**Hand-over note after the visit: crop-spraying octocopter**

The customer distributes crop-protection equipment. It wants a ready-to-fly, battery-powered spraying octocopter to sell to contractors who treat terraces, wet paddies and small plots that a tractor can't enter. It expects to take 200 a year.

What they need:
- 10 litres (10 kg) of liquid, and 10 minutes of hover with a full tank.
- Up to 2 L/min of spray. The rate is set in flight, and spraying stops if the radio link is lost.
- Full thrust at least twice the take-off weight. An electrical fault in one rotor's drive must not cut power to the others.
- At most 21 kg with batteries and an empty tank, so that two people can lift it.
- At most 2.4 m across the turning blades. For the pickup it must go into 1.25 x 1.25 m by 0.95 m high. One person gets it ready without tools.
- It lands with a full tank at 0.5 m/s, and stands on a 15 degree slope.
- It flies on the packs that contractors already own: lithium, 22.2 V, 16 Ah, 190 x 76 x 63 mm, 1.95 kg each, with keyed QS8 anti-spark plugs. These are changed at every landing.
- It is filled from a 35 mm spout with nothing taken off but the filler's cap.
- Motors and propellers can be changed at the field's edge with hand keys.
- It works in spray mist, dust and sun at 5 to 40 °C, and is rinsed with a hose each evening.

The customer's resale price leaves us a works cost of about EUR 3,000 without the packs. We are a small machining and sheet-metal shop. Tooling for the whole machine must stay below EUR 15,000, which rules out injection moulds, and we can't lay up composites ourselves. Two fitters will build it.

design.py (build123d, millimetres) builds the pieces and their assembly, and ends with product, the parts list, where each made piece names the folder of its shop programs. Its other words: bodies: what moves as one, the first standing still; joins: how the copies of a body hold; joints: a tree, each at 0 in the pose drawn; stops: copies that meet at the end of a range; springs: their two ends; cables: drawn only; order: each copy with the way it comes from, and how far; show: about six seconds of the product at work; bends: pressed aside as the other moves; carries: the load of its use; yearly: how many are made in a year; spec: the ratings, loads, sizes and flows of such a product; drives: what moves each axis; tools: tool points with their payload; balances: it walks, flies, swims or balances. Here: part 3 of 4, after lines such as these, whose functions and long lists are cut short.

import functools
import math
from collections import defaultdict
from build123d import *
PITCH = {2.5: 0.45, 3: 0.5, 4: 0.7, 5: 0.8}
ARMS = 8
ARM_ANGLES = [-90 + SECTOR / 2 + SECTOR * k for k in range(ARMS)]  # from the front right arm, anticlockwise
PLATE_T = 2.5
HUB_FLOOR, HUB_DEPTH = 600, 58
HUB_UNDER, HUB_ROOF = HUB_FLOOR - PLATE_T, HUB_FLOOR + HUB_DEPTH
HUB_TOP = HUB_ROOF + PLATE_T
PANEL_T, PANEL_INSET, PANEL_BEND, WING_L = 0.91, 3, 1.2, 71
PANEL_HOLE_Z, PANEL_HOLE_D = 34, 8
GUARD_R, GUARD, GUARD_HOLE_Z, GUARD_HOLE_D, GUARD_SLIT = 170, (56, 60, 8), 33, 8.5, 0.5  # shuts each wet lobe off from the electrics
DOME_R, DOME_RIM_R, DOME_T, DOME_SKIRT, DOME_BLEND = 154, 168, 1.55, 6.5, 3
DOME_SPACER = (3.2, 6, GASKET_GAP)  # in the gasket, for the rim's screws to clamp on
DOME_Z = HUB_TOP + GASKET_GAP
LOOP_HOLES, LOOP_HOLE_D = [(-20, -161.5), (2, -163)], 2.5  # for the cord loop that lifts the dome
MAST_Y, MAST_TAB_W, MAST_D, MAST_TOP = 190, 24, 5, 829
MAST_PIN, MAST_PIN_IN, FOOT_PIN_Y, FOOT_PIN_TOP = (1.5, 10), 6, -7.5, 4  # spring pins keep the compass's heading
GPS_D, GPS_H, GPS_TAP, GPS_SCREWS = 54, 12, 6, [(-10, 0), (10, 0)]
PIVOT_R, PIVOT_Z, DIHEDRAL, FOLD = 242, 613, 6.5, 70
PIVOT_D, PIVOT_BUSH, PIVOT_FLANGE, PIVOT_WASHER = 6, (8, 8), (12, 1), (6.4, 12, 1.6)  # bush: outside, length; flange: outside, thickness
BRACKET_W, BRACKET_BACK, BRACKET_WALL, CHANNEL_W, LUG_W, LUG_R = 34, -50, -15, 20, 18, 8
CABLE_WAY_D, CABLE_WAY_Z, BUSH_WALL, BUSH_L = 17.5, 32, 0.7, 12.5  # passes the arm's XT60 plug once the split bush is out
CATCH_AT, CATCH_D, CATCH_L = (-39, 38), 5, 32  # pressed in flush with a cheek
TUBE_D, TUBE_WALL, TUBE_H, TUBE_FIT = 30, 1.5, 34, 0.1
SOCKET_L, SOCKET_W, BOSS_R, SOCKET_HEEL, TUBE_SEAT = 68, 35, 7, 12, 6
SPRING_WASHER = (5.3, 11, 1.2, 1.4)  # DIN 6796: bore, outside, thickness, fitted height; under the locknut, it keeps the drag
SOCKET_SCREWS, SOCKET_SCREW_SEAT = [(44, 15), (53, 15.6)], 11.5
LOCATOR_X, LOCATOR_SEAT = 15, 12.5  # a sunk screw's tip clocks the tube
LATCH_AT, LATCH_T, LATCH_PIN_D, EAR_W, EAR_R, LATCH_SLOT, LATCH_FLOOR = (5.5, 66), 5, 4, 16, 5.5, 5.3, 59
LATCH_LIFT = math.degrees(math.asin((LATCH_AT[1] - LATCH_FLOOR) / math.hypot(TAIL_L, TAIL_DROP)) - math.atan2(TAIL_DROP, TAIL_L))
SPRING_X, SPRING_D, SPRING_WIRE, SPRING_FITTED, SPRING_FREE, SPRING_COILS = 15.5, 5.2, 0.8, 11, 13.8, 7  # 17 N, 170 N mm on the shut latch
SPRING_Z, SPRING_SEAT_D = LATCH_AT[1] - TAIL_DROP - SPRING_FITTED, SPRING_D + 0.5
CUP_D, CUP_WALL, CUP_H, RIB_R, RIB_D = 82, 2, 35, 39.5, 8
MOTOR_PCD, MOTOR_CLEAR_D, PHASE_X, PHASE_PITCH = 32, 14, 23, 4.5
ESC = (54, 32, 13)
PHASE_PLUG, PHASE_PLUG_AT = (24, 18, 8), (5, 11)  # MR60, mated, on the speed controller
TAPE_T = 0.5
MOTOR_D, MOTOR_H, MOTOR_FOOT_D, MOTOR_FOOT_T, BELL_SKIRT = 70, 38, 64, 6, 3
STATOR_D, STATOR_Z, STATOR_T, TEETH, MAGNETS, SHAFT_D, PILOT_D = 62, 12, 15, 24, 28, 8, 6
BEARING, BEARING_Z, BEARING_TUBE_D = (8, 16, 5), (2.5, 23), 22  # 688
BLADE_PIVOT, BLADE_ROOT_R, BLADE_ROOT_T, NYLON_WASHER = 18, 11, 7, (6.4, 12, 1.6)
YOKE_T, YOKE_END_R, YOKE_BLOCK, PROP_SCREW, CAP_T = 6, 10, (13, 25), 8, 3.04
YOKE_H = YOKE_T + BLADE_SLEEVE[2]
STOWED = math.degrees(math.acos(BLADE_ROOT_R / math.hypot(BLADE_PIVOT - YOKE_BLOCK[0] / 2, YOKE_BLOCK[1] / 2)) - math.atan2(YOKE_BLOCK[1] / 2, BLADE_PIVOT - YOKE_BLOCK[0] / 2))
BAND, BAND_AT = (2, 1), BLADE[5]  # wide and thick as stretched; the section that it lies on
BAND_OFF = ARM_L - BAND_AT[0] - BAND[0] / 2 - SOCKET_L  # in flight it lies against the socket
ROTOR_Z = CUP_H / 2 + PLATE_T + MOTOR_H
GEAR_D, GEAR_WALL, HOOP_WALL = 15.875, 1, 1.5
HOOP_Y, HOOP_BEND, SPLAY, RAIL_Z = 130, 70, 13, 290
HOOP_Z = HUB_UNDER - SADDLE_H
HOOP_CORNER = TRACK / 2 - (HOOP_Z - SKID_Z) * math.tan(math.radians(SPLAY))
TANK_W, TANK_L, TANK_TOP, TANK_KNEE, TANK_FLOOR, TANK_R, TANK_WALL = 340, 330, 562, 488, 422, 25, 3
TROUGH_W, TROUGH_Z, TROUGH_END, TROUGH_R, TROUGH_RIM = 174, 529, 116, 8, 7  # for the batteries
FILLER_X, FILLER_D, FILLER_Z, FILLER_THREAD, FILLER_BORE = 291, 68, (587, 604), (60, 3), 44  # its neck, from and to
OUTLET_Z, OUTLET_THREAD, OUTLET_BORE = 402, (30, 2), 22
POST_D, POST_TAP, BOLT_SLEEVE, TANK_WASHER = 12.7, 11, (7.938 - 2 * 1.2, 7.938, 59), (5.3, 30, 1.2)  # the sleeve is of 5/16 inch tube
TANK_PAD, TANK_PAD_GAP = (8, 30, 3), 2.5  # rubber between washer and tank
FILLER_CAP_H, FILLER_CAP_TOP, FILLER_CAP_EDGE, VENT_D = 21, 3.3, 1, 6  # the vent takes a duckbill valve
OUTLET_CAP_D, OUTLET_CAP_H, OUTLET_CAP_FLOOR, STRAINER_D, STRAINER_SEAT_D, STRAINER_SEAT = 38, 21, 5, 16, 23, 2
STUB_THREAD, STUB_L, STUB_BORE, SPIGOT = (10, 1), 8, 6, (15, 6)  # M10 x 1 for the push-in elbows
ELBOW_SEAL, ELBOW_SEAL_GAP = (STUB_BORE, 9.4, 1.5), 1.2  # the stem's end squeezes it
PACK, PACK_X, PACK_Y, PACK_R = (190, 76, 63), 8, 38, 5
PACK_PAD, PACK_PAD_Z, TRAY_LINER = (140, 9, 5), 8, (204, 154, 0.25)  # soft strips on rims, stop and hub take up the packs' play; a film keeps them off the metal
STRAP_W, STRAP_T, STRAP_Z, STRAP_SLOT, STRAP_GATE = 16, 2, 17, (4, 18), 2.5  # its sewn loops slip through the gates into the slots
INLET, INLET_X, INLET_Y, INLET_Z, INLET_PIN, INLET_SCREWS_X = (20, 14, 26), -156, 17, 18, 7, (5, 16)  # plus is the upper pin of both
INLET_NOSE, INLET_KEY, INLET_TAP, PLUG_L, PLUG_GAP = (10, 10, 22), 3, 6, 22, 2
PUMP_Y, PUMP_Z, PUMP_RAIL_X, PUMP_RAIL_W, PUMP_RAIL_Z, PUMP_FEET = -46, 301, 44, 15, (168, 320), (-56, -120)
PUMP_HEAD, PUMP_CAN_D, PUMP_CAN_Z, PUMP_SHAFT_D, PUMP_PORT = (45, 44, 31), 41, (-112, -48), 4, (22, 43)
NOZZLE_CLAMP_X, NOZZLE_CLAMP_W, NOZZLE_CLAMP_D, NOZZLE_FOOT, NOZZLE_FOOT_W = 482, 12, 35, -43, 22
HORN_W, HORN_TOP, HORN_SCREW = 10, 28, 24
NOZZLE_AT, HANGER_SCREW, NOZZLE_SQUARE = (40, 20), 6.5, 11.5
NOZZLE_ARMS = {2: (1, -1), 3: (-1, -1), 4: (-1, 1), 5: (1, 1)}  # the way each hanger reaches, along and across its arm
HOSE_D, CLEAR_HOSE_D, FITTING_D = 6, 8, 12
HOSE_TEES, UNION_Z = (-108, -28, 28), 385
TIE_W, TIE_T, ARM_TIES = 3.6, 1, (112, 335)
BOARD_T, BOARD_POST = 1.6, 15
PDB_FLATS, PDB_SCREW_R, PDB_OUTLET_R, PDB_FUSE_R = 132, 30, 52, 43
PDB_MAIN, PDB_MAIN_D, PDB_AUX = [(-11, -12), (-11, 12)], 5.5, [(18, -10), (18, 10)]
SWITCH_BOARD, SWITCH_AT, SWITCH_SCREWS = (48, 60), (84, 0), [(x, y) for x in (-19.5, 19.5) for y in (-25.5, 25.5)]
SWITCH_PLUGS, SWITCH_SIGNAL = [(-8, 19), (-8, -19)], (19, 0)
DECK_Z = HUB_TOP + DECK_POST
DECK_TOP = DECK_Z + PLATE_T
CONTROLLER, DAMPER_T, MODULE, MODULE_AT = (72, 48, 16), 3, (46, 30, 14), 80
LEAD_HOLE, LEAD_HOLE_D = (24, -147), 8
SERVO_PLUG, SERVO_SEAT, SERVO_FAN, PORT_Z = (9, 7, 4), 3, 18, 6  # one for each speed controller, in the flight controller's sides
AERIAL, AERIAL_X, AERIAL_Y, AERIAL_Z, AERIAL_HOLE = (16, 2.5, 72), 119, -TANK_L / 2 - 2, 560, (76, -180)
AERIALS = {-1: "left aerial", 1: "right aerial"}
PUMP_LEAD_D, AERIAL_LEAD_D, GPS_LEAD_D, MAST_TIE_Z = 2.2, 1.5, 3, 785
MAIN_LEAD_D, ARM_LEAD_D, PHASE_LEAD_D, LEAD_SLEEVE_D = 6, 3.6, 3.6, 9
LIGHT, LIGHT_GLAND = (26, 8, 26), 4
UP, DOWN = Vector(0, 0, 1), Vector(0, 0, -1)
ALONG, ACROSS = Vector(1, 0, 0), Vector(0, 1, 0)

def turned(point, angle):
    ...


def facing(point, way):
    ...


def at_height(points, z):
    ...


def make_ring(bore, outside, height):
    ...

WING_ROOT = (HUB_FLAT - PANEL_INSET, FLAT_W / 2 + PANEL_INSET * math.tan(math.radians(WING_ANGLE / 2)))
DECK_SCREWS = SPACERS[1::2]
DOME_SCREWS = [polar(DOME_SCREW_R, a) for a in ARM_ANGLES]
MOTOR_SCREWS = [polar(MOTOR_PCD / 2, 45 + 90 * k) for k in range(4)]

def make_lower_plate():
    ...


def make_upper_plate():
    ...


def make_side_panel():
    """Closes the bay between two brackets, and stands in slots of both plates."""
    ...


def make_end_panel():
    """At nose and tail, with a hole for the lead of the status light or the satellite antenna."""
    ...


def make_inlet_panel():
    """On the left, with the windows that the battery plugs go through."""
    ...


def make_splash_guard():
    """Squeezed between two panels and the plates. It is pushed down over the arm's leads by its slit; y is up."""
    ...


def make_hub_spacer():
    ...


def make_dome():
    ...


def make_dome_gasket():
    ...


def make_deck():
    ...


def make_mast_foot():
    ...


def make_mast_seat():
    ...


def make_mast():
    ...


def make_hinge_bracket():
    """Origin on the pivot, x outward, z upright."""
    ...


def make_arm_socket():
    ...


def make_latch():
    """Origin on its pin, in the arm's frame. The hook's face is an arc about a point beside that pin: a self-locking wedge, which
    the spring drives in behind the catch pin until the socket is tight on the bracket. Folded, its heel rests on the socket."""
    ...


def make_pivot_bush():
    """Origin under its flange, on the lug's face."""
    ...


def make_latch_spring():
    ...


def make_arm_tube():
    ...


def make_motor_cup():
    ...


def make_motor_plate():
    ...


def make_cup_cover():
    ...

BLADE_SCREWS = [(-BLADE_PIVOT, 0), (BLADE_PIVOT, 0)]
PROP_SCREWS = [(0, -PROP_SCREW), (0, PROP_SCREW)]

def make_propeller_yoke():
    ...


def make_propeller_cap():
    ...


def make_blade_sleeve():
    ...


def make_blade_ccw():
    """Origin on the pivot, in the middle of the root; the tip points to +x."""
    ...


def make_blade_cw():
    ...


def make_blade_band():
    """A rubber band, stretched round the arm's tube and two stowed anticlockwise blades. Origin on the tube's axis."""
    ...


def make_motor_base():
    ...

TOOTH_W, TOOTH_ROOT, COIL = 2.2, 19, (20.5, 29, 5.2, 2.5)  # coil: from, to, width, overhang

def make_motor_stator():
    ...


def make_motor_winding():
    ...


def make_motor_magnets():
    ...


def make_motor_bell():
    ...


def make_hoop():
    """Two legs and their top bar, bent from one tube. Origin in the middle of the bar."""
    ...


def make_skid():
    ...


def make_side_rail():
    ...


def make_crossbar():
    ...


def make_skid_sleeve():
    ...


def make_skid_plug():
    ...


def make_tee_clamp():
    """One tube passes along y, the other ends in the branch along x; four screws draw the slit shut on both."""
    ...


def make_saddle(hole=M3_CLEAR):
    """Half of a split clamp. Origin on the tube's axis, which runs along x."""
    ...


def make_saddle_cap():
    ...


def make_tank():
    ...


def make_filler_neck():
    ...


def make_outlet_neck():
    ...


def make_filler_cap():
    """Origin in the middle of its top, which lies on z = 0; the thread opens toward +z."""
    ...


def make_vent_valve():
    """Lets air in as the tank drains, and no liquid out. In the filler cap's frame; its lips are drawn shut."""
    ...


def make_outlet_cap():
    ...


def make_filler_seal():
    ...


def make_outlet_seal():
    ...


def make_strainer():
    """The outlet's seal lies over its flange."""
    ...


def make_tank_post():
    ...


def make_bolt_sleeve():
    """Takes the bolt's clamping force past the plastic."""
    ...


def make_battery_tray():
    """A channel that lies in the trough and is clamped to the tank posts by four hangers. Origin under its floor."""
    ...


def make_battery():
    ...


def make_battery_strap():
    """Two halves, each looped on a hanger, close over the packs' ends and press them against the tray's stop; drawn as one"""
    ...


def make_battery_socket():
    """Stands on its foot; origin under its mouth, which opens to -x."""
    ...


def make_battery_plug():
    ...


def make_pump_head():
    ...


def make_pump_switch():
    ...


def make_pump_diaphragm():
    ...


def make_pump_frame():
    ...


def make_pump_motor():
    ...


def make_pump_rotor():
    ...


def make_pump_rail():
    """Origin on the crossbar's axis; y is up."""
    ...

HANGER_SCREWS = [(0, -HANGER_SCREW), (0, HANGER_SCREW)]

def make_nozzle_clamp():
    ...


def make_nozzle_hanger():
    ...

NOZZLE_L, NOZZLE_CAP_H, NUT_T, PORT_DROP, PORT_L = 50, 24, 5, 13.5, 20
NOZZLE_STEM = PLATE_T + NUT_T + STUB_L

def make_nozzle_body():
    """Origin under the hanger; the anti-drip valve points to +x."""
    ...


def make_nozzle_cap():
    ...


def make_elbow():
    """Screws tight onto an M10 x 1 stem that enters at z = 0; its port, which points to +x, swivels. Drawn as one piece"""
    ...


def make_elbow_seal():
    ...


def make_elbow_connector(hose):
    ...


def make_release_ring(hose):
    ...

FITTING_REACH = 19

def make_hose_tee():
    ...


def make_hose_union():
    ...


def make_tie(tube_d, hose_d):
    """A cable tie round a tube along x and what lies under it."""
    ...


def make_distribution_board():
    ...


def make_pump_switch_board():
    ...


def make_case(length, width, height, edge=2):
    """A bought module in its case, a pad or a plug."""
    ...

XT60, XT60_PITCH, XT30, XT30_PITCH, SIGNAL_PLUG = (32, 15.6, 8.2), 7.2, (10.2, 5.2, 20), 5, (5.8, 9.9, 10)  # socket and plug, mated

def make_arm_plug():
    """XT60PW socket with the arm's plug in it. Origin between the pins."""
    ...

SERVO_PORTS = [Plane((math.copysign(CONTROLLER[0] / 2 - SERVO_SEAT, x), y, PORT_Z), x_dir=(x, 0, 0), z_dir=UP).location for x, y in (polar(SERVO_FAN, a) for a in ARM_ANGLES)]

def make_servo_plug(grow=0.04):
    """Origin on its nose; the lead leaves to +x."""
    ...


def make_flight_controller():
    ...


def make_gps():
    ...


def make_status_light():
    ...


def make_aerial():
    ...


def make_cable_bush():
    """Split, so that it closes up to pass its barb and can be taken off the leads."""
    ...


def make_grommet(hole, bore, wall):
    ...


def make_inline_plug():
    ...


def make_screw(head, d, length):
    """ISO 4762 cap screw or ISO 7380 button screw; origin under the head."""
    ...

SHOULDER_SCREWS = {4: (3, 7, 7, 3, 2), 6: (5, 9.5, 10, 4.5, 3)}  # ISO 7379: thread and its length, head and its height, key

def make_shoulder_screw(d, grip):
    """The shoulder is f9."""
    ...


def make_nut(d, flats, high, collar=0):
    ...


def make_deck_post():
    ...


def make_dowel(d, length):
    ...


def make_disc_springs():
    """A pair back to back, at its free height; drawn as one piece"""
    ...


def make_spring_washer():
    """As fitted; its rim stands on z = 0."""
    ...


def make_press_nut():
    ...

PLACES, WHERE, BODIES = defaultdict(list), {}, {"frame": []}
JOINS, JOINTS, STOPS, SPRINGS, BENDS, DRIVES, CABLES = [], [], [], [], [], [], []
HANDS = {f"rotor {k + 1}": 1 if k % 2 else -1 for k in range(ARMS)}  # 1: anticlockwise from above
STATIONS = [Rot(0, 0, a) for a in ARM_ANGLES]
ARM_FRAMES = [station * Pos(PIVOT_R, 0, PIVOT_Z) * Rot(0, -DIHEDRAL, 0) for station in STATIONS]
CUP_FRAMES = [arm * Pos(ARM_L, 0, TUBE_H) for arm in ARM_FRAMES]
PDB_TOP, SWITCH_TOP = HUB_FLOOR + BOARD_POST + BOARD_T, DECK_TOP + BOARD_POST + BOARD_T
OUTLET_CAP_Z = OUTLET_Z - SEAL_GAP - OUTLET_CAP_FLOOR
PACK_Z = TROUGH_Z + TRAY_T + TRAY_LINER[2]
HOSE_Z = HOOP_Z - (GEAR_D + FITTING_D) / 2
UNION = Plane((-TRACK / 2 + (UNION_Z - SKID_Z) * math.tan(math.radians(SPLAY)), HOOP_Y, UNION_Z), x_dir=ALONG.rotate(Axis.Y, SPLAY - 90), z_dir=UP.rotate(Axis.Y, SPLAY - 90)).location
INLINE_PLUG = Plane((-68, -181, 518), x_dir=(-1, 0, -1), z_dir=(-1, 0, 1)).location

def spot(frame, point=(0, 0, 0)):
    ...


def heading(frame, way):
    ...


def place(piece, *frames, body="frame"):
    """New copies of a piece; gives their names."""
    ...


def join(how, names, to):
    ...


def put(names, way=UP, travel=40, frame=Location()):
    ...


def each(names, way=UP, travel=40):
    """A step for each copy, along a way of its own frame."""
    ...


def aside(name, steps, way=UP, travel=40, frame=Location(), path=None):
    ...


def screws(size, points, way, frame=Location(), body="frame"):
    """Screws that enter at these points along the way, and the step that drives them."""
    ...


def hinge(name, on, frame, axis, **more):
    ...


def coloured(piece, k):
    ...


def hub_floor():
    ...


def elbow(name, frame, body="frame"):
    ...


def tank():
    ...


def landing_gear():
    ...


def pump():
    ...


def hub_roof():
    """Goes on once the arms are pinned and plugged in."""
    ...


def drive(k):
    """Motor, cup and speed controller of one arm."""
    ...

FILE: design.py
NOZZLE_TURNS = {k: 180 if along > 0 else -90 * across for k, (along, across) in NOZZLE_ARMS.items()}


def nozzle_frame(k):
    """On top of the hanger, with x the way that the hose leaves: inward on the side arms, across on the rear ones."""
    along, across = NOZZLE_ARMS[k]
    return ARM_FRAMES[k] * Pos(NOZZLE_CLAMP_X + along * NOZZLE_AT[0], across * NOZZLE_AT[1], TUBE_H + NOZZLE_FOOT) * Rot(0, 0, NOZZLE_TURNS[k])


def nozzle(k):
    (along, across), arm, at = NOZZLE_ARMS[k], f"arm {k + 1}", nozzle_frame(k)
    foot = ARM_FRAMES[k] * Pos(NOZZLE_CLAMP_X, 0, TUBE_H + NOZZLE_FOOT - PLATE_T)
    hanger = place("Nozzle hanger", foot * Pos(0, 0, PLATE_T / 2) * Rot(180 * (across < 0), 180 * (along < 0), 0), body=arm)
    fan = Rot(0, 0, 90 - ARM_ANGLES[k] - NOZZLE_TURNS[k])  # the tip is set to spread across the line of flight
    body = place("Nozzle body", at * Pos(0, 0, -PLATE_T), body=arm) + place("Nozzle cap", at * Pos(0, 0, -PLATE_T - NOZZLE_L) * fan, body=arm)
    steps = [{"put": hanger}, *put(body, DOWN, frame=at), *each(place("Nozzle nut", at, body=arm)), *put(elbow("Nozzle elbow", at * Pos(0, 0, NUT_T), arm), frame=at)]
    return aside(f"nozzle {k + 1}", steps, DOWN, 60, at) + screws("Button screw M3x10", at_height(HANGER_SCREWS, 0), UP, foot, arm)


def arm(k):
    frame, name, lever = ARM_FRAMES[k], f"arm {k + 1}", f"latch {k + 1}"
    bracket, catch = f"Hinge bracket-{k + 1}", f"Catch pin-{k + 1}"
    socket, tube = place(coloured("arm socket", k), frame, body=name), place("Arm tube", frame * Pos(TUBE_SEAT, 0, TUBE_H), body=name)
    built = [{"put": socket}, *put(join("clamp", tube, socket), ALONG, 70, frame), *screws("Cap screw M3x8", [(LOCATOR_X, 0, LOCATOR_SEAT)], UP, frame, name)]
    built += screws("Cap screw M3x25", [(x, SOCKET_SCREW_SEAT, z) for x, z in SOCKET_SCREWS], -ACROSS, frame, name)
    if k in NOZZLE_ARMS:
        clamp = frame * Pos(NOZZLE_CLAMP_X, 0, TUBE_H)
        built += each(join("clamp", place("Nozzle clamp", clamp, body=name), tube), ALONG, 60) + screws("Cap screw M3x10", [(0, HORN_W / 2, HORN_SCREW)], -ACROSS, clamp, name)
    built += drive(k) + (nozzle(k) if k in NOZZLE_ARMS else [])
    steps = aside(name, built, ALONG, 40, frame)
    head = frame * facing((0, SOCKET_W / 2, 0), ACROSS)  # the washer keeps the screw's shoulder back from the nut
    steps += aside(f"pivot {k + 1}", [{"put": place("Pivot screw", head * Pos(0, 0, PIVOT_WASHER[2]), body=name)}, *each(place("Pivot washer", head, body=name), DOWN, 45)], travel=48, frame=head)
    tail = frame * facing((0, -SOCKET_W / 2, 0), -ACROSS)
    steps += each(place("Pivot spring washer", tail, body=name) + place("Locknut M5", tail * Pos(0, 0, SPRING_WASHER[3]), body=name), travel=12)
    pin = frame * Pos(LATCH_AT[0], 0, LATCH_AT[1])
    spring, latch = place("Latch spring", frame * Pos(SPRING_X, 0, SPRING_Z), body=name), place(coloured("latch", k), pin, body=lever)
    steps += each(spring, travel=25) + [{"put": latch, "path": [heading(STATIONS[k], (-7, 0, 0)), [0, 0, 45]]}]
    steps += each(place("Latch screw", pin * facing((0, EAR_W / 2, 0), ACROSS), body=name), travel=26)
    steps += each(place("Locknut M3", pin * facing((0, -EAR_W / 2, 0), -ACROSS), body=name), travel=10)
    hinge(name, "frame", frame, ACROSS, range=[0, FOLD], after={lever: LATCH_LIFT}, holds_by=latch + [catch])  # folded, it hangs on its stop
    hinge(lever, name, pin, ACROSS, range=[0, LATCH_LIFT])
    STOPS.extend({"joint": name, "at": end, "between": socket + [bracket]} for end in (0, FOLD))
    STOPS.extend({"joint": lever, "at": end, "between": latch + other} for end, other in ((0, [catch]), (LATCH_LIFT, socket)))
    SPRINGS.append({"copy": spring[0], "from": [name, spot(frame, (SPRING_X, 0, SPRING_Z))], "to": [lever, spot(frame, (SPRING_X, 0, SPRING_Z + SPRING_FITTED))]})
    return steps


def propeller(k):
    """Stowed toward the hub. A rubber band keeps the blades on the arm when it is folded, and is rolled off their tips for flight."""
    rotor, under = f"rotor {k + 1}", YOKE_T + NYLON_WASHER[2]
    frame, band = CUP_FRAMES[k] * Pos(0, 0, ROTOR_Z) * Rot(0, 0, 90), f"band {k + 1}"
    yoke = place("Propeller yoke", frame, body=rotor)
    seats = [frame * Pos(p) for p in at_height(BLADE_SCREWS, YOKE_T)]
    steps = [{"put": yoke}, *put(place("Blade sleeve", *seats, body=rotor), frame=frame), *put(place("Nylon washer", *seats, body=rotor), frame=frame)]
    for side, letter in ((-1, "a"), (1, "b"))[::HANDS[rotor]]:  # the lower blade first
        name, pivot = f"blade {k + 1}{letter}", frame * Pos(side * BLADE_PIVOT, 0, under)
        blade = place("Anticlockwise blade" if HANDS[rotor] > 0 else "Clockwise blade", pivot * Pos(0, 0, BLADE_ROOT_T / 2) * Rot(0, 0, 90 + side * STOWED), body=name)
        springs = place("Disc spring pair", pivot * Pos(0, 0, BLADE_ROOT_T), body=rotor)
        hinge(name, rotor, pivot, UP * -side, range=[0, 180 + 2 * STOWED], after={band: BAND_OFF}, holds_by=springs + blade)
        STOPS.extend({"joint": name, "at": end, "between": blade + yoke} for end in (0, 180 + 2 * STOWED))
        steps += each(blade + springs)
    steps += each(place("Propeller cap", frame * Pos(0, 0, YOKE_H), body=rotor)) + screws("Button screw M4x18", at_height(BLADE_SCREWS, YOKE_H + CAP_T), DOWN, frame, rotor)
    steps = aside(f"propeller {k + 1}", steps, frame=frame) + screws("Button screw M3x25", at_height(PROP_SCREWS, YOKE_H + CAP_T), DOWN, frame, rotor)
    on_tube = CUP_FRAMES[k] * Pos(-BAND_AT[0], 0, 0)
    loop = place("Blade band", on_tube * Rot(0, 0, 90 - 90 * HANDS[rotor]), body=band)
    JOINTS.append({"name": band, "type": "slide", "on": f"arm {k + 1}", "moves": band, "at": spot(on_tube), "axis": heading(on_tube, -ALONG), "range": [0, BAND_OFF], "holds_by": loop + [f"Arm tube-{k + 1}"]})
    STOPS.extend({"joint": band, "at": end, "between": loop + other} for end, other in ((0, blade), (BAND_OFF, BODIES[f"arm {k + 1}"][:1])))
    BENDS.extend(loop + [name] for name in BODIES[f"arm {k + 1}"] if name.startswith("Arm tie"))
    return steps + [{"put": loop, "in_place": "opened"}]


def electronics():
    deck, posts = place("Deck", Pos(0, 0, DECK_Z)), [(SWITCH_AT[0] + x, SWITCH_AT[1] + y) for x, y in SWITCH_SCREWS]
    damper = join("glue", place("Damping pad", Pos(0, 0, DECK_TOP)), deck)  # the pad is self-adhesive and the modules stand on foam tape
    controller = join("glue", place("Flight controller", Pos(0, 0, DECK_TOP + DAMPER_T)), damper)
    modules = place("Receiver", Pos(0, -MODULE_AT, DECK_TOP)) + place("Power module", Pos(0, MODULE_AT, DECK_TOP)) + place("Pump converter", Pos(-MODULE_AT, 0, DECK_TOP) * Rot(0, 0, 90))
    board = place("Pump switch board", Pos(*SWITCH_AT, SWITCH_TOP - BOARD_T))
    plugs = place("Small plug", *[Pos(*SWITCH_AT, SWITCH_TOP) * Pos(p) for p in SWITCH_PLUGS]) + place("Signal plug", Pos(*SWITCH_AT, SWITCH_TOP) * Pos(SWITCH_SIGNAL))
    built = [{"put": deck}, *put(damper), *put(controller), *put(join("glue", modules, deck)), *put(place("Board post", *[Pos(p) for p in at_height(posts, DECK_TOP)]))]
    built += screws("Button screw M3x10", at_height(posts, DECK_Z), UP) + put(board) + put(join("solder", plugs, board)) + screws("Button screw M3x8", at_height(posts, SWITCH_TOP), DOWN)
    steps = aside("deck", built) + screws("Button screw M3x8", at_height(DECK_SCREWS, DECK_TOP), DOWN)
    steps += each(join("press", place("Servo plug", *[WHERE[controller[0]] * port for port in SERVO_PORTS]), controller), ALONG, 8)  # held by their sprung contacts
    for s, name in AERIALS.items():
        top = Pos(s * AERIAL_X, AERIAL_Y, AERIAL_Z)
        steps += put(place("Aerial", top * Pos(0, 0, -AERIAL[2]), body=name), -ACROSS)
        JOINTS.append({"name": name, "type": "ball", "on": "frame", "moves": name, "at": spot(top), "axis": [0, 0, 1], "slack": True})
    steps += put(place("Inline plug", INLINE_PLUG), -ACROSS)
    steps += put(place("Dome spacer", *[Pos(p) for p in at_height(DOME_SCREWS, HUB_TOP)]))
    steps += [{"put": place(piece, Pos(0, 0, z)), "path": [[0, 0, 120], [0, -60, 0], [0, 0, 100]]} for piece, z in (("Dome gasket", HUB_TOP), ("Dome", DOME_Z))]
    return steps + screws("Dome screw M3x8", at_height(DOME_SCREWS, DOME_Z + DOME_T), DOWN)


def plumbing():
    holders = [Pos(x, HOOP_Y, HOOP_Z) for x in HOSE_TEES] + [UNION]
    below = Pos(0, 0, HOSE_Z - HOOP_Z)
    fittings = place("Hose tee", *[h * below for h in holders[:-1]]) + place("Hose union", UNION * below)
    ties = place("Fitting tie", *[h * Pos(12, 0, 0) for h in holders])
    join("tie", ties, fittings)
    join("tie", ties, ["Hoop-2"])
    for k in NOZZLE_ARMS:
        ties += join("tie", place("Arm tie", *[ARM_FRAMES[k] * Pos(x, 0, TUBE_H) for x in ARM_TIES], body=f"arm {k + 1}"), [f"Arm tube-{k + 1}"])
    ties += join("tie", place("Mast tie", Plane((0, MAST_Y, MAST_TIE_Z), x_dir=UP, z_dir=-ACROSS).location), ["Mast-1"])
    return put(fittings, ACROSS, 60) + [{"put": ties, "in_place": "tied"}]

def batteries():
    packs = place("Battery", *[Pos(PACK_X, s * PACK_Y, PACK_Z) for s in (-1, 1)])
    strap = place("Battery strap", Pos(0, 0, TROUGH_Z + STRAP_Z))
    join("tie", strap, ["Battery tray-1"])
    plugs = join("press", place("Battery plug", *PLACES["Battery socket"]), ["Battery socket-1", "Battery socket-2"])  # held by their sprung contacts and pulled by hand
    return [*each(packs, -ALONG, 360), {"put": strap, "in_place": "tied"}, *put(plugs, -ALONG, 15)]


def lead(d, finish, *corners, radius=None):
    """A cable or hose along straight runs with rounded corners. A corner is a point on the frame, or (body, point)."""
    bodies = [c[0] if isinstance(c[0], str) else "frame" for c in corners]
    points = [Vector(*(c[1] if isinstance(c[0], str) else c)) for c in corners]
    ways = [(b - a).normalized() for a, b in zip(points, points[1:])]
    through = [(bodies[0], points[0], ways[0])]
    for body, point, before, after in zip(bodies[1:], points[1:], ways, ways[1:]):
        back = (radius or 3.6 * d) * math.tan(math.radians(before.get_angle(after)) / 2)
        through += [(body, point - before * back, before), (body, point + after * back, after)] if back > 1 else [(body, point, (before + after).normalized())]
    through.append((bodies[-1], points[-1], ways[-1]))
    CABLES.append({"d": d, "finish": finish, "through": [[body, [round(v, 2) for v in p], [round(v, 4) for v in way]] for body, p, way in through]})


def supply():
    red, black = "red rubber", "black rubber"
    bus_z, high, low, bend = HUB_FLOOR + 45, HUB_FLOOR + INLET_Z + INLET_PIN, HUB_FLOOR + INLET_Z - INLET_PIN, 3 * MAIN_LEAD_D
    for s in (-1, 1):  # both packs are wired alike, each with a loop for pulling its plug
        for colour, aside_by, z, out in ((red, 7, high, -226), (black, -7, low, -206)):
            y, pack_z = s * PACK_Y + aside_by, PACK_Z + 42
            lead(MAIN_LEAD_D, colour, (PACK_X - PACK[0] / 2, y, pack_z), (out, y, pack_z), (out, s * INLET_Y, z), (INLET_X - PLUG_GAP - PLUG_L, s * INLET_Y, z), radius=bend)
    back, (minus, plus) = INLET_X + INLET[0], PDB_MAIN
    lead(MAIN_LEAD_D, black, (back, -INLET_Y, low), (-112, -INLET_Y, low), (-80, minus[1], bus_z), (*minus, bus_z), (*minus, PDB_TOP), radius=bend)
    lead(MAIN_LEAD_D, red, (back, -INLET_Y, high), (back + bend + 1, -INLET_Y, high), (back + bend + 1, INLET_Y, low), (back, INLET_Y, low), radius=bend)  # front pack's plus to rear pack's minus
    lead(MAIN_LEAD_D, red, (back, INLET_Y, high), (-112, INLET_Y, high), (-88, plus[1], bus_z), (*plus, bus_z), (*plus, PDB_TOP), radius=bend)


def arm_harness(k):
    red, black, grey = "red rubber", "black rubber", "grey rubber"
    name, station, frame, cup = f"arm {k + 1}", STATIONS[k], ARM_FRAMES[k], CUP_FRAMES[k]
    plug_z, roof_z, bight_z, guard_z, way_z = PDB_TOP + XT60[2] / 2, HUB_ROOF - 6, HUB_FLOOR + 8, HUB_FLOOR + GUARD_HOLE_Z, PIVOT_Z + CABLE_WAY_Z - 3
    across = lambda y, dz: [spot(station, (x, y, z + dz)) for x, z in ((196, guard_z), (PIVOT_R + BRACKET_WALL - 4, way_z))] + [(name, spot(frame, (30, y, TUBE_H - 5 + dz)))]
    to_cup = lambda y, dz: [(name, spot(cup, (-ESC[0] / 2, y, -8.5 + dz)))]
    for s, colour in ((1, red), (-1, black)):  # each with a bight in the hub for the 35 mm that the fold draws
        pin, y = s * XT60_PITCH / 2, s * ARM_LEAD_D / 2
        bight = (PDB_OUTLET_R + XT60[0] - 2, pin, plug_z), (94, pin, plug_z), (98, pin, roof_z), (122, pin, roof_z), (128, pin, bight_z), (150, y, bight_z), (158, y, guard_z)
        lead(ARM_LEAD_D, colour, *[spot(station, p) for p in bight], *across(y, 0), *to_cup(y, 0), radius=3 * ARM_LEAD_D)
    x, y, z = spot(Pos(0, 0, DECK_TOP + DAMPER_T) * SERVO_PORTS[k], (SERVO_PLUG[0], 0, 0))
    slot = math.copysign(50, x)
    bight = (122, 0, roof_z + 2), (131, 0, bight_z + 3), (147, 0, bight_z + 3), (155, 0, guard_z + 2.2)
    lead(2, grey, (x, y, z), (slot, y, z), (slot, y, roof_z + 2), *[spot(station, p) for p in bight], *across(0, 2.2), *to_cup(0, 2.2))
    # a stiff spiral wrap takes the three across the hinge: it slides in the cable bush, keeps under the hook, and can't bow out between the faces
    lead(LEAD_SLEEVE_D, "black plastic", spot(station, (GUARD_R + GUARD[2] + 4, 0, guard_z)), *across(0, 0), (name, spot(frame, (90, 0, TUBE_H - 5.4))))
    plug_x, floor = PHASE_PLUG_AT[0] - PHASE_PLUG[0] / 2, ESC[2] + TAPE_T - CUP_H / 2 + PHASE_PLUG[2] / 2
    for n, colour in ((-1, red), (0, black), (1, "yellow rubber")):  # the loop lets the motor lift 60 mm off the cup with its plug in
        y, out = n * PHASE_PITCH, -n * (PHASE_LEAD_D + 0.2)
        loop = (PHASE_X, y, CUP_H / 2 + PLATE_T + STATOR_Z - COIL[3] - 1), (PHASE_X, y, 10 - out), (2, -24 - out, 9), (-25 - out, -15 - out, 3), (-25 - out, PHASE_PLUG_AT[1] + out, floor), (plug_x, PHASE_PLUG_AT[1] + out, floor)
        lead(PHASE_LEAD_D, colour, *[(name, spot(cup, p)) for p in loop], radius=3 * PHASE_LEAD_D)


def wiring():
    red, black, grey = "red rubber", "black rubber", "grey rubber"
    port_z, under_z = DECK_TOP + DAMPER_T + PORT_Z, HUB_FLOOR + GUARD_HOLE_Z - 2.4
    face, edge, aux_z, top_z = MODULE_AT - MODULE[1] / 2, CONTROLLER[1] / 2, PDB_TOP + XT30[2], SWITCH_TOP + XT30[2]
    lead(3, black, (*PDB_AUX[1], aux_z), (*PDB_AUX[1], 650), (14, 37, 664), (14, 37, port_z), (14, face, port_z))
    lead(3, red, (*PDB_AUX[0], aux_z), (*PDB_AUX[0], 660), (-50, -13, 660), (-50, -13, port_z), (-face, -13, port_z))
    for s in (-1, 1):
        for x, colour in ((-12.5, black), (-10.5, red), (-8.5, grey)):
            lead(1.6, colour, (x, s * face, port_z), (x, s * edge, port_z))
        x, (hole_x, hole_y) = s * 20, AERIAL_HOLE
        lead(AERIAL_LEAD_D, black, (x, -face, port_z), (x, -37, port_z), (x, -37, 650), *[spot(STATIONS[0 if s > 0 else -1], p) for p in ((150, -s * 10, under_z), (164, 0, under_z), (184, 0, under_z))],
             (s * hole_x, hole_y, 614), (s * hole_x, hole_y, 588), (s * (AERIAL_X - 5), -180, 584), (s * AERIAL_X, AERIAL_Y, 572), (AERIALS[s], (s * AERIAL_X, AERIAL_Y, AERIAL_Z - 12)))
    feed, pump_plug = [(SWITCH_AT[0] + x, SWITCH_AT[1] + y) for x, y in SWITCH_PLUGS]
    lead(3, red, (-MODULE_AT, 14, DECK_TOP + MODULE[2]), (-MODULE_AT, 14, 735), (*feed, 735), (*feed, top_z))
    signal = (SWITCH_AT[0] + SWITCH_SIGNAL[0], 0)
    lead(2, grey, (28, 0, DECK_TOP + DAMPER_T + CONTROLLER[2]), (28, 0, 722), (*signal, 722), (*signal, SWITCH_TOP + SIGNAL_PLUG[2]))
    hole_z = HUB_FLOOR + PANEL_HOLE_Z
    lead(3, black, (8, -edge, port_z), (8, -37, port_z), (8, -37, 648), (14, -110, hole_z), (0, -140, hole_z), (0, LIGHT_GLAND - WING_ROOT[0] - PANEL_T / 2, hole_z))
    beside = MAST_Y + (MAST_D + GPS_LEAD_D) / 2 + 0.1
    lead(GPS_LEAD_D, black, (2, edge, port_z), (2, 37, port_z), (2, 37, 648), (14, 110, hole_z), (0, 140, hole_z), (0, MAST_Y + 20, hole_z), (0, MAST_Y + 20, 680), (0, beside, 715), (0, beside, 795), (0, MAST_Y + 18, 815), (0, MAST_Y + 18, MAST_TOP))
    for s, colour in ((-1, red), (1, black)):
        (x, y), dx = pump_plug, 1.2 * s
        lead(PUMP_LEAD_D, colour, (x + 2 * dx, y, top_z), (x + 2 * dx, y, 732), (50 + dx, -27, 732), (50 + dx, -27, 640), (LEAD_HOLE[0] + dx, LEAD_HOLE[1], 622), (LEAD_HOLE[0] + dx, LEAD_HOLE[1], 588),
             (-4, -174 + dx, 582), spot(INLINE_PLUG, (-45, 0, dx)), spot(INLINE_PLUG, (-14, 0, dx)))
        lead(PUMP_LEAD_D, colour, spot(INLINE_PLUG, (14, 0, dx)), spot(INLINE_PLUG, (36, 0, dx)), (-121 + dx, -162, 442), (-92 + dx, -120, 400), (-56 + dx, -62, 338), (-PUMP_HEAD[0] / 2, PUMP_Y - 8 + dx, PUMP_Z + PUMP_HEAD[2] + 7))
    (x0, y0), (x1, y1) = LOOP_HOLES
    lead(1.5, black, (x0, y0, DOME_Z + 1), (x0, y0, DOME_Z + 15), (x1, y1, DOME_Z + 15), (x1, y1, DOME_Z + 1), radius=9)


def hoses():
    black, mouth, outlet_z, under = "black plastic", PORT_L + 16, OUTLET_CAP_Z - SPIGOT[1] - PORT_DROP, HOSE_Z - HOOP_Z
    lead(CLEAR_HOSE_D, "clear", (mouth, 0, outlet_z), (122, 0, outlet_z), (122, PUMP_Y, PUMP_Z), (PUMP_PORT[1], PUMP_Y, PUMP_Z), radius=42)
    lead(CLEAR_HOSE_D, "clear", (-PUMP_PORT[1], PUMP_Y, PUMP_Z), (-88, PUMP_Y, PUMP_Z), (-150, 15, 310), (-205, 100, 322), spot(UNION, (-48, 0, under)), spot(UNION, (-FITTING_REACH, 0, under)), radius=28)
    corner = -HOOP_CORNER - under * math.tan(math.radians(90 - SPLAY) / 2)
    lead(HOSE_D, black, spot(UNION, (FITTING_REACH, 0, under)), (corner, HOOP_Y, HOSE_Z), (HOSE_TEES[0] - FITTING_REACH, HOOP_Y, HOSE_Z), radius=HOOP_BEND + under)
    for a, b in zip(HOSE_TEES, HOSE_TEES[1:]):
        lead(HOSE_D, black, (a + FITTING_REACH, HOOP_Y, HOSE_Z), (b - FITTING_REACH, HOOP_Y, HOSE_Z))
    branch = lambda x: [(x, HOOP_Y + FITTING_REACH, HOSE_Z), (x, 180, HOSE_Z)]
    starts = {2: [(HOSE_TEES[2] + FITTING_REACH, HOOP_Y, HOSE_Z), (100, HOOP_Y, HOSE_Z), (150, 175, HOSE_Z), (205, 175, HOSE_Z)], 3: branch(HOSE_TEES[2]), 4: branch(HOSE_TEES[1]), 5: [*branch(HOSE_TEES[0]), (-205, 180, HOSE_Z)]}
    for k, (along, across) in NOZZLE_ARMS.items():
        on_arm = lambda frame, *p: (f"arm {k + 1}", spot(frame, p))
        low, port, at = TUBE_H - (TUBE_D + HOSE_D) / 2, NUT_T + PORT_DROP, nozzle_frame(k)
        end = [on_arm(ARM_FRAMES[k], 400, 0, low), on_arm(at, mouth + 35, 0, port)] if along > 0 else [on_arm(ARM_FRAMES[k], 352, 0, low), on_arm(ARM_FRAMES[k], 405, -across * 62, low - 6), on_arm(at, mouth + 46, 0, port)]
        lead(HOSE_D, black, *starts[k], spot(STATIONS[k], (268, -across * 26, 584)), on_arm(ARM_FRAMES[k], 92, 0, low), *end, on_arm(at, mouth, 0, port), radius=20)


ORDER = hub_floor() + tank() + landing_gear() + pump() + [step for k in range(ARMS) for step in arm(k)]
ORDER += hub_roof() + plumbing() + electronics() + batteries() + [step for k in range(ARMS) for step in propeller(k)]
supply()
for k in range(ARMS):
    arm_harness(k)
wiring()
hoses()


def copies(piece, shape):
    return [frame * shape for frame in PLACES[piece]]


if __name__ == "__main__":
    assembly = Compound(children=[
        *copies("Lower plate", make_lower_plate()),  # Lower plate
        *copies("Upper plate", make_upper_plate()),  # Upper plate
        *copies("Side panel", make_side_panel()),  # Side panel
        *copies("End panel", make_end_panel()),  # End panel
        *copies("Inlet panel", make_inlet_panel()),  # Inlet panel
        *copies("Splash guard", make_splash_guard()),  # Splash guard
        *copies("Hub spacer", make_hub_spacer()),  # Hub spacer
        *copies("Deck", make_deck()),  # Deck
        *copies("Dome", make_dome()),  # Dome
        *copies("Dome gasket", make_dome_gasket()),  # Dome gasket
        *copies("Mast foot", make_mast_foot()),  # Mast foot
        *copies("Mast", make_mast()),  # Mast
        *copies("Mast seat", make_mast_seat()),  # Mast seat
        *copies("Hinge bracket", make_hinge_bracket()),  # Hinge bracket
        *copies("Red arm socket", make_arm_socket()),  # Red arm socket
        *copies("Black arm socket", make_arm_socket()),  # Black arm socket
        *copies("Red latch", make_latch()),  # Red latch
        *copies("Black latch", make_latch()),  # Black latch
        *copies("Latch spring", make_latch_spring()),  # Latch spring
        *copies("Arm tube", make_arm_tube()),  # Arm tube
        *copies("Red motor cup", make_motor_cup()),  # Red motor cup
        *copies("Black motor cup", make_motor_cup()),  # Black motor cup
        *copies("Motor plate", make_motor_plate()),  # Motor plate
        *copies("Cup cover", make_cup_cover()),  # Cup cover
        *copies("Propeller yoke", make_propeller_yoke()),  # Propeller yoke
        *copies("Propeller cap", make_propeller_cap()),  # Propeller cap
        *copies("Blade sleeve", make_blade_sleeve()),  # Blade sleeve
        *copies("Hoop", make_hoop()),  # Hoop
        *copies("Skid", make_skid()),  # Skid
        *copies("Side rail", make_side_rail()),  # Side rail
        *copies("Crossbar", make_crossbar()),  # Crossbar
        *copies("Skid sleeve", make_skid_sleeve()),  # Skid sleeve
        *copies("Skid plug", make_skid_plug()),  # Skid plug
        *copies("Tee clamp", make_tee_clamp()),  # Tee clamp
        *copies("Saddle", make_saddle()),  # Saddle
        *copies("Saddle cap", make_saddle_cap()),  # Saddle cap
        *copies("Tank", make_tank()),  # Tank
        *copies("Filler neck", make_filler_neck()),  # Filler neck
        *copies("Outlet neck", make_outlet_neck()),  # Outlet neck
        *copies("Filler cap", make_filler_cap()),  # Filler cap
        *copies("Filler seal", make_filler_seal()),  # Filler seal
        *copies("Outlet cap", make_outlet_cap()),  # Outlet cap
        *copies("Outlet seal", make_outlet_seal()),  # Outlet seal
        *copies("Tank post", make_tank_post()),  # Tank post
        *copies("Bolt sleeve", make_bolt_sleeve()),  # Bolt sleeve
        *copies("Battery tray", make_battery_tray()),  # Battery tray
        *copies("Pump rail", make_pump_rail()),  # Pump rail
        *copies("Nozzle clamp", make_nozzle_clamp()),  # Nozzle clamp
        *copies("Nozzle hanger", make_nozzle_hanger()),  # Nozzle hanger
        *copies("Distribution board", make_distribution_board()),  # Distribution board
        *copies("Pump switch board", make_pump_switch_board()),  # Pump switch board
        *copies("Motor base", make_motor_base()),  # Motor base
        *copies("Motor stator", make_motor_stator()),  # Motor stator
        *copies("Motor winding", make_motor_winding()),  # Motor winding
        *copies("Motor bearing outer ring", make_ring(10.7, BEARING[1], BEARING[2])),  # Motor bearing outer ring
        *copies("Motor bearing inner ring", make_ring(BEARING[0], 10.6, BEARING[2])),  # Motor bearing inner ring
        *copies("Motor magnets", make_motor_magnets()),  # Motor magnets
        *copies("Motor bell", make_motor_bell()),  # Motor bell
        *copies("Speed controller", make_case(*ESC)),  # Speed controller
        *copies("Phase plug", make_case(*PHASE_PLUG)),  # Phase plug
        *copies("Thermal tape", make_case(ESC[0], ESC[1], TAPE_T)),  # Thermal tape
        *copies("Clockwise blade", make_blade_cw()),  # Clockwise blade
        *copies("Anticlockwise blade", make_blade_ccw()),  # Anticlockwise blade
        *copies("Blade band", make_blade_band()),  # Blade band
        *copies("Pump frame", make_pump_frame()),  # Pump frame
        *copies("Pump motor", make_pump_motor()),  # Pump motor
        *copies("Pump rotor", make_pump_rotor()),  # Pump rotor
        *copies("Pump head", make_pump_head()),  # Pump head
        *copies("Pump diaphragm", make_pump_diaphragm()),  # Pump diaphragm
        *copies("Pressure switch", make_pump_switch()),  # Pressure switch
        *copies("Strainer", make_strainer()),  # Strainer
        *copies("Vent valve", make_vent_valve()),  # Vent valve
        *copies("Outlet elbow", make_elbow()),  # Outlet elbow
        *copies("Outlet elbow seal", make_elbow_seal()),  # Outlet elbow seal
        *copies("Outlet elbow connector", make_elbow_connector(CLEAR_HOSE_D)),  # Outlet elbow connector
        *copies("Outlet elbow ring", make_release_ring(CLEAR_HOSE_D)),  # Outlet elbow ring
        *copies("Nozzle elbow", make_elbow()),  # Nozzle elbow
        *copies("Nozzle elbow seal", make_elbow_seal()),  # Nozzle elbow seal
        *copies("Nozzle elbow connector", make_elbow_connector(HOSE_D)),  # Nozzle elbow connector
        *copies("Nozzle elbow ring", make_release_ring(HOSE_D)),  # Nozzle elbow ring
        *copies("Nozzle body", make_nozzle_body()),  # Nozzle body
        *copies("Nozzle cap", make_nozzle_cap()),  # Nozzle cap
        *copies("Hose tee", make_hose_tee()),  # Hose tee
        *copies("Hose union", make_hose_union()),  # Hose union
        *copies("Fitting tie", make_tie(GEAR_D, FITTING_D)),  # Fitting tie
        *copies("Arm tie", make_tie(TUBE_D, HOSE_D + 0.2)),  # Arm tie
        *copies("Mast tie", make_tie(MAST_D, GPS_LEAD_D + 0.2)),  # Mast tie
        *copies("Battery", make_battery()),  # Battery
        *copies("Battery strap", make_battery_strap()),  # Battery strap
        *copies("Battery pad", make_case(*PACK_PAD, edge=1)),  # Battery pad
        *copies("Tray liner", make_case(*TRAY_LINER)),  # Tray liner
        *copies("Battery socket", make_battery_socket()),  # Battery socket
        *copies("Battery plug", make_battery_plug()),  # Battery plug
        *copies("Arm plug", make_arm_plug()),  # Arm plug
        *copies("Small plug", make_case(*XT30, edge=1)),  # Small plug
        *copies("Signal plug", make_case(*SIGNAL_PLUG, edge=0.5)),  # Signal plug
        *copies("Servo plug", make_servo_plug()),  # Servo plug
        *copies("Cable bush", make_cable_bush()),  # Cable bush
        *copies("Panel grommet", make_grommet(PANEL_HOLE_D, GPS_LEAD_D + 1, PANEL_T)),  # Panel grommet
        *copies("Pump lead grommet", make_grommet(LEAD_HOLE_D, 2 * PUMP_LEAD_D + 0.2, PLATE_T)),  # Pump lead grommet
        *copies("Aerial grommet", make_grommet(LEAD_HOLE_D, AERIAL_LEAD_D, PLATE_T)),  # Aerial grommet
        *copies("Inline plug", make_inline_plug()),  # Inline plug
        *copies("Flight controller", make_flight_controller()),  # Flight controller
        *copies("Damping pad", make_case(60, 40, DAMPER_T)),  # Damping pad
        *copies("Receiver", make_case(*MODULE)),  # Receiver
        *copies("Power module", make_case(*MODULE)),  # Power module
        *copies("Pump converter", make_case(*MODULE)),  # Pump converter
        *copies("Satellite antenna", make_gps()),  # Satellite antenna
        *copies("Status light", make_status_light()),  # Status light
        *copies("Aerial", make_aerial()),  # Aerial
        *copies("Pivot screw", make_shoulder_screw(PIVOT_D, SOCKET_W)),  # Pivot screw
        *copies("Pivot bush", make_pivot_bush()),  # Pivot bush
        *copies("Pivot washer", make_ring(*PIVOT_WASHER)),  # Pivot washer
        *copies("Pivot spring washer", make_spring_washer()),  # Pivot spring washer
        *copies("Latch screw", make_shoulder_screw(LATCH_PIN_D, EAR_W)),  # Latch screw
        *copies("Nylon washer", make_ring(*NYLON_WASHER)),  # Nylon washer
        *copies("Locknut M5", make_nut(5, 8, 4.7, 1.5)),  # Locknut M5
        *copies("Locknut M4", make_nut(4, 7, 3.2, 1.8)),  # Locknut M4
        *copies("Locknut M3", make_nut(3, 5.5, 2.4, 1.6)),  # Locknut M3
        *copies("Nozzle nut", make_nut(10, 16, NUT_T)),  # Nozzle nut
        *copies("Catch pin", make_dowel(CATCH_D, CATCH_L)),  # Catch pin
        *copies("Disc spring pair", make_disc_springs()),  # Disc spring pair
        *copies("Tank washer", make_ring(*TANK_WASHER)),  # Tank washer
        *copies("Tank pad", make_ring(*TANK_PAD)),  # Tank pad
        *copies("Mast pin", make_dowel(*MAST_PIN)),  # Mast pin
        *copies("Press nut", make_press_nut()),  # Press nut
        *copies("Dome spacer", make_ring(*DOME_SPACER)),  # Dome spacer
        *copies("Board post", make_nut(3, 5.5, BOARD_POST)),  # Board post
        *copies("Deck post", make_deck_post()),  # Deck post
        *copies("Dome screw M3x8", make_screw("Button", 3, 8)),  # Dome screw M3x8
        *copies("Button screw M2.5x4", make_screw("Button", 2.5, 4)),  # Button screw M2.5x4
        *copies("Button screw M2.5x6", make_screw("Button", 2.5, 6)),  # Button screw M2.5x6
        *copies("Button screw M3x8", make_screw("Button", 3, 8)),  # Button screw M3x8
        *copies("Button screw M3x10", make_screw("Button", 3, 10)),  # Button screw M3x10
        *copies("Button screw M3x20", make_screw("Button", 3, 20)),  # Button screw M3x20
        *copies("Button screw M3x25", make_screw("Button", 3, 25)),  # Button screw M3x25
        *copies("Button screw M4x8", make_screw("Button", 4, 8)),  # Button screw M4x8
        *copies("Button screw M4x18", make_screw("Button", 4, 18)),  # Button screw M4x18
        *copies("Button screw M4x20", make_screw("Button", 4, 20)),  # Button screw M4x20
        *copies("Button screw M5x12", make_screw("Button", 5, 12)),  # Button screw M5x12
        *copies("Cap screw M3x8", make_screw("Cap", 3, 8)),  # Cap screw M3x8
        *copies("Cap screw M3x10", make_screw("Cap", 3, 10)),  # Cap screw M3x10
        *copies("Cap screw M3x25", make_screw("Cap", 3, 25)),  # Cap screw M3x25
        *copies("Cap screw M5x70", make_screw("Cap", 5, 70)),  # Cap screw M5x70
    ])


def made(folder, material, finish, **more):
    return {"folder": folder, "material": material, "finish": finish, **more}


def bought(name, material, finish, grams, *threads, **more):
    return {"bought": name, "material": material, "finish": finish, "grams": grams, **({"threads": list(threads)} if threads else {}), **more}


def thread(d, start, end, pitch=None, male=False):
    return {"male": male, "d": d, "pitch": pitch or PITCH[d], "from": list(start), "to": list(end)}


def shoulder_screw(d, grip, grams):
    m, length = SHOULDER_SCREWS[d][:2]
    return bought(f"shoulder screw ISO 7379 {d} x {grip}, M{m}, class 12.9, zinc flake", "alloy steel 42CrMo4", "zinc steel", grams, thread(m, (0, 0, -grip), (0, 0, -grip - length), male=True))


ALLOY, SHEET = "aluminium 6061-T6", "aluminium 5052-H32"
LAMINATE = "phenolic laminate"
CARBON_STOCK = {
    "plate": "carbon fibre in epoxy, T300 3K twill, pressed 0/45/90/-45, 2.5 thick, 500 MPa, 45 GPa",
    "tube": "carbon fibre in epoxy, T700, roll-wrapped 0/90/0 under a twill, ground to 30 +0/-0.05, 600 MPa, 80 GPa",
    "rod": "carbon fibre in epoxy, pultruded"}
CARBON, BLACK, RED, BRIGHT = "#222224 plastic", "#1b1b1d anodised", "#b8141f anodised", "aluminium"
MOTOR = "brushless outrunner motor 6215, 140 rpm/V, 44.4 V 1800 W"
ESC_UNIT = "potted brushless speed controller 44.4 V 60 A, with a keyed MR60 socket for the motor"
PUMP = "diaphragm pump with brushed motor 12 V 45 W, 3.5 L/min, 0.48 MPa, with pressure switch"
NOZZLE = "flat fan nozzle 110-015 with screen and anti-drip valve, M10 x 1"
ELBOWS = {where: f"swivel push-in elbow, female M10 x 1 with face seal, to {d} mm hose" for where, d in (("Outlet", CLEAR_HOSE_D), ("Nozzle", HOSE_D))}
LOCKS = dict.fromkeys(("Dome screw M3x8", "Button screw M2.5x6"), "nylon")  # they touch the dome's ASA and the antenna's ABS
every = lambda kind, value: {j["name"]: value for j in JOINTS if j["name"].startswith(kind)}

product = {
    "name": "Agricultural spraying octocopter, 10 litres",
    "yearly": 200,
    "pieces": {
        "Lower plate": made("lower_plate", LAMINATE, CARBON),
        "Upper plate": made("upper_plate", LAMINATE, CARBON),
        "Side panel": made("side_panel", SHEET, BLACK),
        "End panel": made("end_panel", SHEET, BLACK),
        "Inlet panel": made("inlet_panel", SHEET, BLACK),
        "Splash guard": made("splash_guard", "foam", "black foam"),
        "Hub spacer": made("hub_spacer", ALLOY, BRIGHT),
        "Deck": made("deck", LAMINATE, CARBON),
        "Dome": made("dome", "ASA", "#e6e6f2 plastic"),
        "Dome gasket": made("dome_gasket", "foam", "black foam"),
        "Mast foot": made("mast_foot", ALLOY, BLACK),
        "Mast": made("mast", LAMINATE, CARBON),
        "Mast seat": made("mast_seat", ALLOY, BRIGHT),
        "Hinge bracket": made("hinge_bracket", ALLOY, BLACK),
        "Red arm socket": made("arm_socket", ALLOY, RED),
        "Black arm socket": made("arm_socket", ALLOY, BLACK),
        "Red latch": made("latch", ALLOY, RED),
        "Black latch": made("latch", ALLOY, BLACK),
        "Latch spring": made("latch_spring", "stainless steel 304", "stainless steel"),
        "Arm tube": made("arm_tube", LAMINATE, "#2c2c2e plastic"),
        "Red motor cup": made("motor_cup", ALLOY, RED),
        "Black motor cup": made("motor_cup", ALLOY, BLACK),
        "Motor plate": made("motor_plate", LAMINATE, CARBON),
        "Cup cover": made("cup_cover", SHEET, BLACK),
        "Propeller yoke": made("propeller_yoke", ALLOY, BLACK),
        "Propeller cap": made("propeller_cap", ALLOY, BLACK),
        "Blade sleeve": made("blade_sleeve", "stainless steel 303", "stainless steel"),
        "Hoop": made("hoop", ALLOY, BRIGHT),
        "Skid": made("skid", ALLOY, BRIGHT),
        "Side rail": made("side_rail", ALLOY, BRIGHT),
        "Crossbar": made("crossbar", ALLOY, BRIGHT),
        "Skid sleeve": made("skid_sleeve", "foam", "black foam"),
        "Skid plug": made("skid_plug", "acetal (POM)", "black plastic"),
        "Tee clamp": made("tee_clamp", ALLOY, BRIGHT),
        "Saddle": made("saddle", ALLOY, BLACK),
        "Saddle cap": made("saddle_cap", ALLOY, BLACK),
        "Tank": made("tank", "HDPE", "#ececec plastic"),
        "Filler neck": made("filler_neck", "HDPE", "#ececec plastic", threads=[thread(FILLER_THREAD[0], (0, 0, FILLER_Z[1] - FILLER_Z[0]), (0, 0, 0), FILLER_THREAD[1], True)]),
        "Outlet neck": made("outlet_neck", "HDPE", "#ececec plastic", threads=[thread(OUTLET_THREAD[0], (0, 0, TANK_FLOOR - OUTLET_Z), (0, 0, 0), OUTLET_THREAD[1], True)]),
        "Filler cap": made("filler_cap", "HDPE", "#ececec plastic", threads=[thread(FILLER_THREAD[0], (0, 0, FILLER_CAP_H), (0, 0, FILLER_CAP_TOP + 2 * FILLER_THREAD[1]), FILLER_THREAD[1])]),
        "Filler seal": made("filler_seal", "foam", "black foam"),
        "Outlet cap": made("outlet_cap", "acetal (POM)", "black plastic", threads=[
            thread(OUTLET_THREAD[0], (0, 0, OUTLET_CAP_H), (0, 0, OUTLET_CAP_FLOOR + 2 * OUTLET_THREAD[1]), OUTLET_THREAD[1]),
            thread(STUB_THREAD[0], (0, 0, -SPIGOT[1] - STUB_L), (0, 0, -SPIGOT[1] - 2), STUB_THREAD[1], True)]),
        "Outlet seal": made("outlet_seal", "rubber EPDM", "black rubber"),
        "Tank post": made("tank_post", ALLOY, BRIGHT),
        "Bolt sleeve": made("bolt_sleeve", ALLOY, BRIGHT),
        "Battery tray": made("battery_tray", SHEET, BLACK),
        "Pump rail": made("pump_rail", LAMINATE, CARBON),
        "Nozzle clamp": made("nozzle_clamp", ALLOY, BLACK),
        "Nozzle hanger": made("nozzle_hanger", LAMINATE, CARBON),
        "Distribution board": made("distribution_board", "FR4", "green"),
        "Pump switch board": made("pump_switch_board", "FR4", "green"),
        "Motor base": bought(MOTOR, "aluminium", BLACK, 48, *[thread(4, (x, y, 0), (x, y, MOTOR_FOOT_T)) for x, y in MOTOR_SCREWS]),
        "Motor stator": bought(MOTOR, "steel", "steel", 110),
        "Motor winding": bought(MOTOR, "copper", "copper", 70),
        "Motor bearing outer ring": bought(MOTOR, "steel", "steel", 3),
        "Motor bearing inner ring": bought(MOTOR, "steel", "steel", 1),
        "Motor magnets": bought(MOTOR, "steel", "nickel", 45),
        "Motor bell": bought(MOTOR, "aluminium", BLACK, 70, *[thread(3, (*turned(p, 90), MOTOR_H), (*turned(p, 90), MOTOR_H - 8.5)) for p in PROP_SCREWS]),
        "Speed controller": bought(ESC_UNIT, "aluminium", "#303848 plastic", 55),
        "Phase plug": bought(ESC_UNIT, "PA6", "#e8b818 plastic", 7),  # with the motor's plug in it
        "Thermal tape": bought("thermally conductive adhesive tape 54 x 32", "acrylic", "white plastic", 1),
        "Clockwise blade": bought("folding propeller blade 23 x 8.8 inch, clockwise", "PA6-GF30", "#1e2022 plastic", 36),
        "Anticlockwise blade": bought("folding propeller blade 23 x 8.8 inch, anticlockwise", "PA6-GF30", "#1e2022 plastic", 36),
        "Blade band": bought("rubber band 80 x 3 x 1.2", "rubber NR", "#cfc49c rubber", 0.5),
        "Pump frame": bought(PUMP, "PA6-GF30", "black plastic", 50),
        "Pump motor": bought(PUMP, "steel", "zinc steel", 170),
        "Pump rotor": bought(PUMP, "steel", "copper", 110),
        "Pump head": bought(PUMP, "PP", "#dcdcd0 plastic", 90),
        "Pump diaphragm": bought(PUMP, "rubber EPDM", "black rubber", 4),
        "Pressure switch": bought(PUMP, "PA6", "black plastic", 25),
        "Vent valve": bought("snap-in duckbill valve for a 6 mm hole, opens at 5 mbar", "rubber EPDM", "white rubber", 0.3),
        "Strainer": bought("flanged thimble strainer 16 x 36, 50 mesh", "stainless steel 316", "stainless steel", 5),
        **{f"{where} elbow": bought(name, "PBT-GF30", "black plastic", 6, thread(STUB_THREAD[0], (0, 0, 0), (0, 0, STUB_L + ELBOW_SEAL_GAP), STUB_THREAD[1])) for where, name in ELBOWS.items()},
        **{f"{where} elbow seal": bought(name, "rubber EPDM", "black rubber", 0.1) for where, name in ELBOWS.items()},
        **{f"{where} elbow connector": bought(name, "stainless steel 316", "nickel", 6) for where, name in ELBOWS.items()},
        "Outlet elbow ring": bought(ELBOWS["Outlet"], "acetal (POM)", "white plastic", 1),
        "Nozzle elbow ring": bought(ELBOWS["Nozzle"], "acetal (POM)", "#2a35a8 plastic", 1),

        "Nozzle body": bought(NOZZLE, "PP", "black plastic", 28, thread(STUB_THREAD[0], (0, 0, NOZZLE_STEM), (0, 0, 0), STUB_THREAD[1], True)),
        "Nozzle cap": bought(NOZZLE, "acetal (POM)", "#12965e plastic", 8),
        "Hose tee": bought("push-in tee for 6 mm hose", "PBT-GF30", "black plastic", 7),
        "Hose union": bought("push-in reducing union, 8 to 6 mm hose", "PBT-GF30", "black plastic", 6),
        "Fitting tie": bought("cable tie 3.6 x 150", "PA6", "black plastic", 1, flexible=True),
        "Arm tie": bought("cable tie 3.6 x 200", "PA6", "black plastic", 1, flexible=True),
        "Mast tie": bought("cable tie 3.6 x 150", "PA6", "black plastic", 0.3, flexible=True),
        "Battery": bought("lithium polymer battery 6S 22.2 V 16 Ah 25C, with protection and thermistor", "PVC", "#33363c plastic", 1950),
        "Battery strap": bought("two-part hook and loop strap 16 x 160 with sewn end loops", "fabric", "black fabric", 6, flexible=True),
        "Battery pad": bought("adhesive strip of soft polyurethane foam 140 x 9 x 5, with a slip film", "foam", "grey foam", 0.5),
        "Tray liner": bought("adhesive polyester insulating film 204 x 154 x 0.25", "PET", "black plastic", 11),
        "Battery socket": bought("QS8-S anti-spark socket in a foot mount, keyed, 110 A, 300 A peak", "PA6", "black plastic", 22, *[thread(3, (x, 0, 0), (x, 0, INLET_TAP)) for x in INLET_SCREWS_X]),
        "Battery plug": bought("QS8-S battery plug, 110 A, 300 A peak", "PA6", "black plastic", 20),
        # Each of the next four is a socket with the plug in it, drawn as one piece; only the sockets are soldered to a board
        "Arm plug": bought("XT60PW socket with its plug, 30 A, 60 A peak", "PA6", "#e8b818 plastic", 8),
        "Small plug": bought("XT30 socket with its plug, 15 A", "PA6", "#e8b818 plastic", 2),
        "Signal plug": bought("JST XH 3-way socket with its plug", "PA6", "white plastic", 1),
        "Inline plug": bought("Deans Micro inline plug and socket, 2-way, 10 A", "PA6", "red plastic", 2),
        "Servo plug": bought("keyed 3-way signal plug", "PA6", "black plastic", 0.3),
        "Cable bush": bought("split nylon snap bush for a 17.5 mm hole", "PA6", "black plastic", 0.8, flexible=True),
        "Panel grommet": bought("rubber grommet for an 8 mm hole in 1 mm sheet, bore 4", "rubber EPDM", "black rubber", 0.2),
        "Pump lead grommet": bought("split strain relief grommet for an 8 mm hole in 2.5 mm plate, grips two 2.2 mm leads", "TPE", "black rubber", 0.3),
        "Aerial grommet": bought("split strain relief grommet for an 8 mm hole in 2.5 mm plate, grips a 1.5 mm lead", "TPE", "black rubber", 0.3),
        "Flight controller": bought("agricultural flight controller with gyroscopes, accelerometers, barometer and nine servo pulse outputs, 5 V 3 W", "aluminium", "#26282c paint", 90),
        "Damping pad": bought("adhesive damping foam pad 60 x 40 x 3", "foam", "grey foam", 2),
        "Receiver": bought("2.4 GHz radio receiver, 5 V 0.5 W", "ABS", "black plastic", 16),
        "Power module": bought("power module with fuse, 44.4 V to 5 V 3 A", "aluminium", "#26282c paint", 40),
        "Pump converter": bought("step-down converter with fuse, 44.4 V to 12 V 8 A", "aluminium", "#2848a0 paint", 45),
        "Satellite antenna": bought("satellite antenna with compass, 5 V 0.3 W", "ABS", "white plastic", 35, *[thread(2.5, (x, y, 0), (x, y, GPS_TAP)) for x, y in GPS_SCREWS]),
        "Status light": bought("LED status light module, 5 V 1 W", "PC", "#a8a8a8 plastic", 12),
        "Aerial": bought("flat 2.4 GHz receiver aerial on its coaxial lead", "ABS", "black plastic", 3),
        "Pivot screw": shoulder_screw(PIVOT_D, SOCKET_W, 12),
        "Pivot bush": bought("flanged polymer plain bush 6 x 8 x 8, flange 12 x 1", "PA6-GF30", "grey plastic", 0.4),
        "Pivot washer": {"bought": "ISO7089 M6", "finish": "stainless steel"},
        "Pivot spring washer": bought("conical spring washer DIN 6796 5.3 x 11 x 1.2, 1.55 high when free, zinc flake", "spring steel", "zinc steel", 0.7),
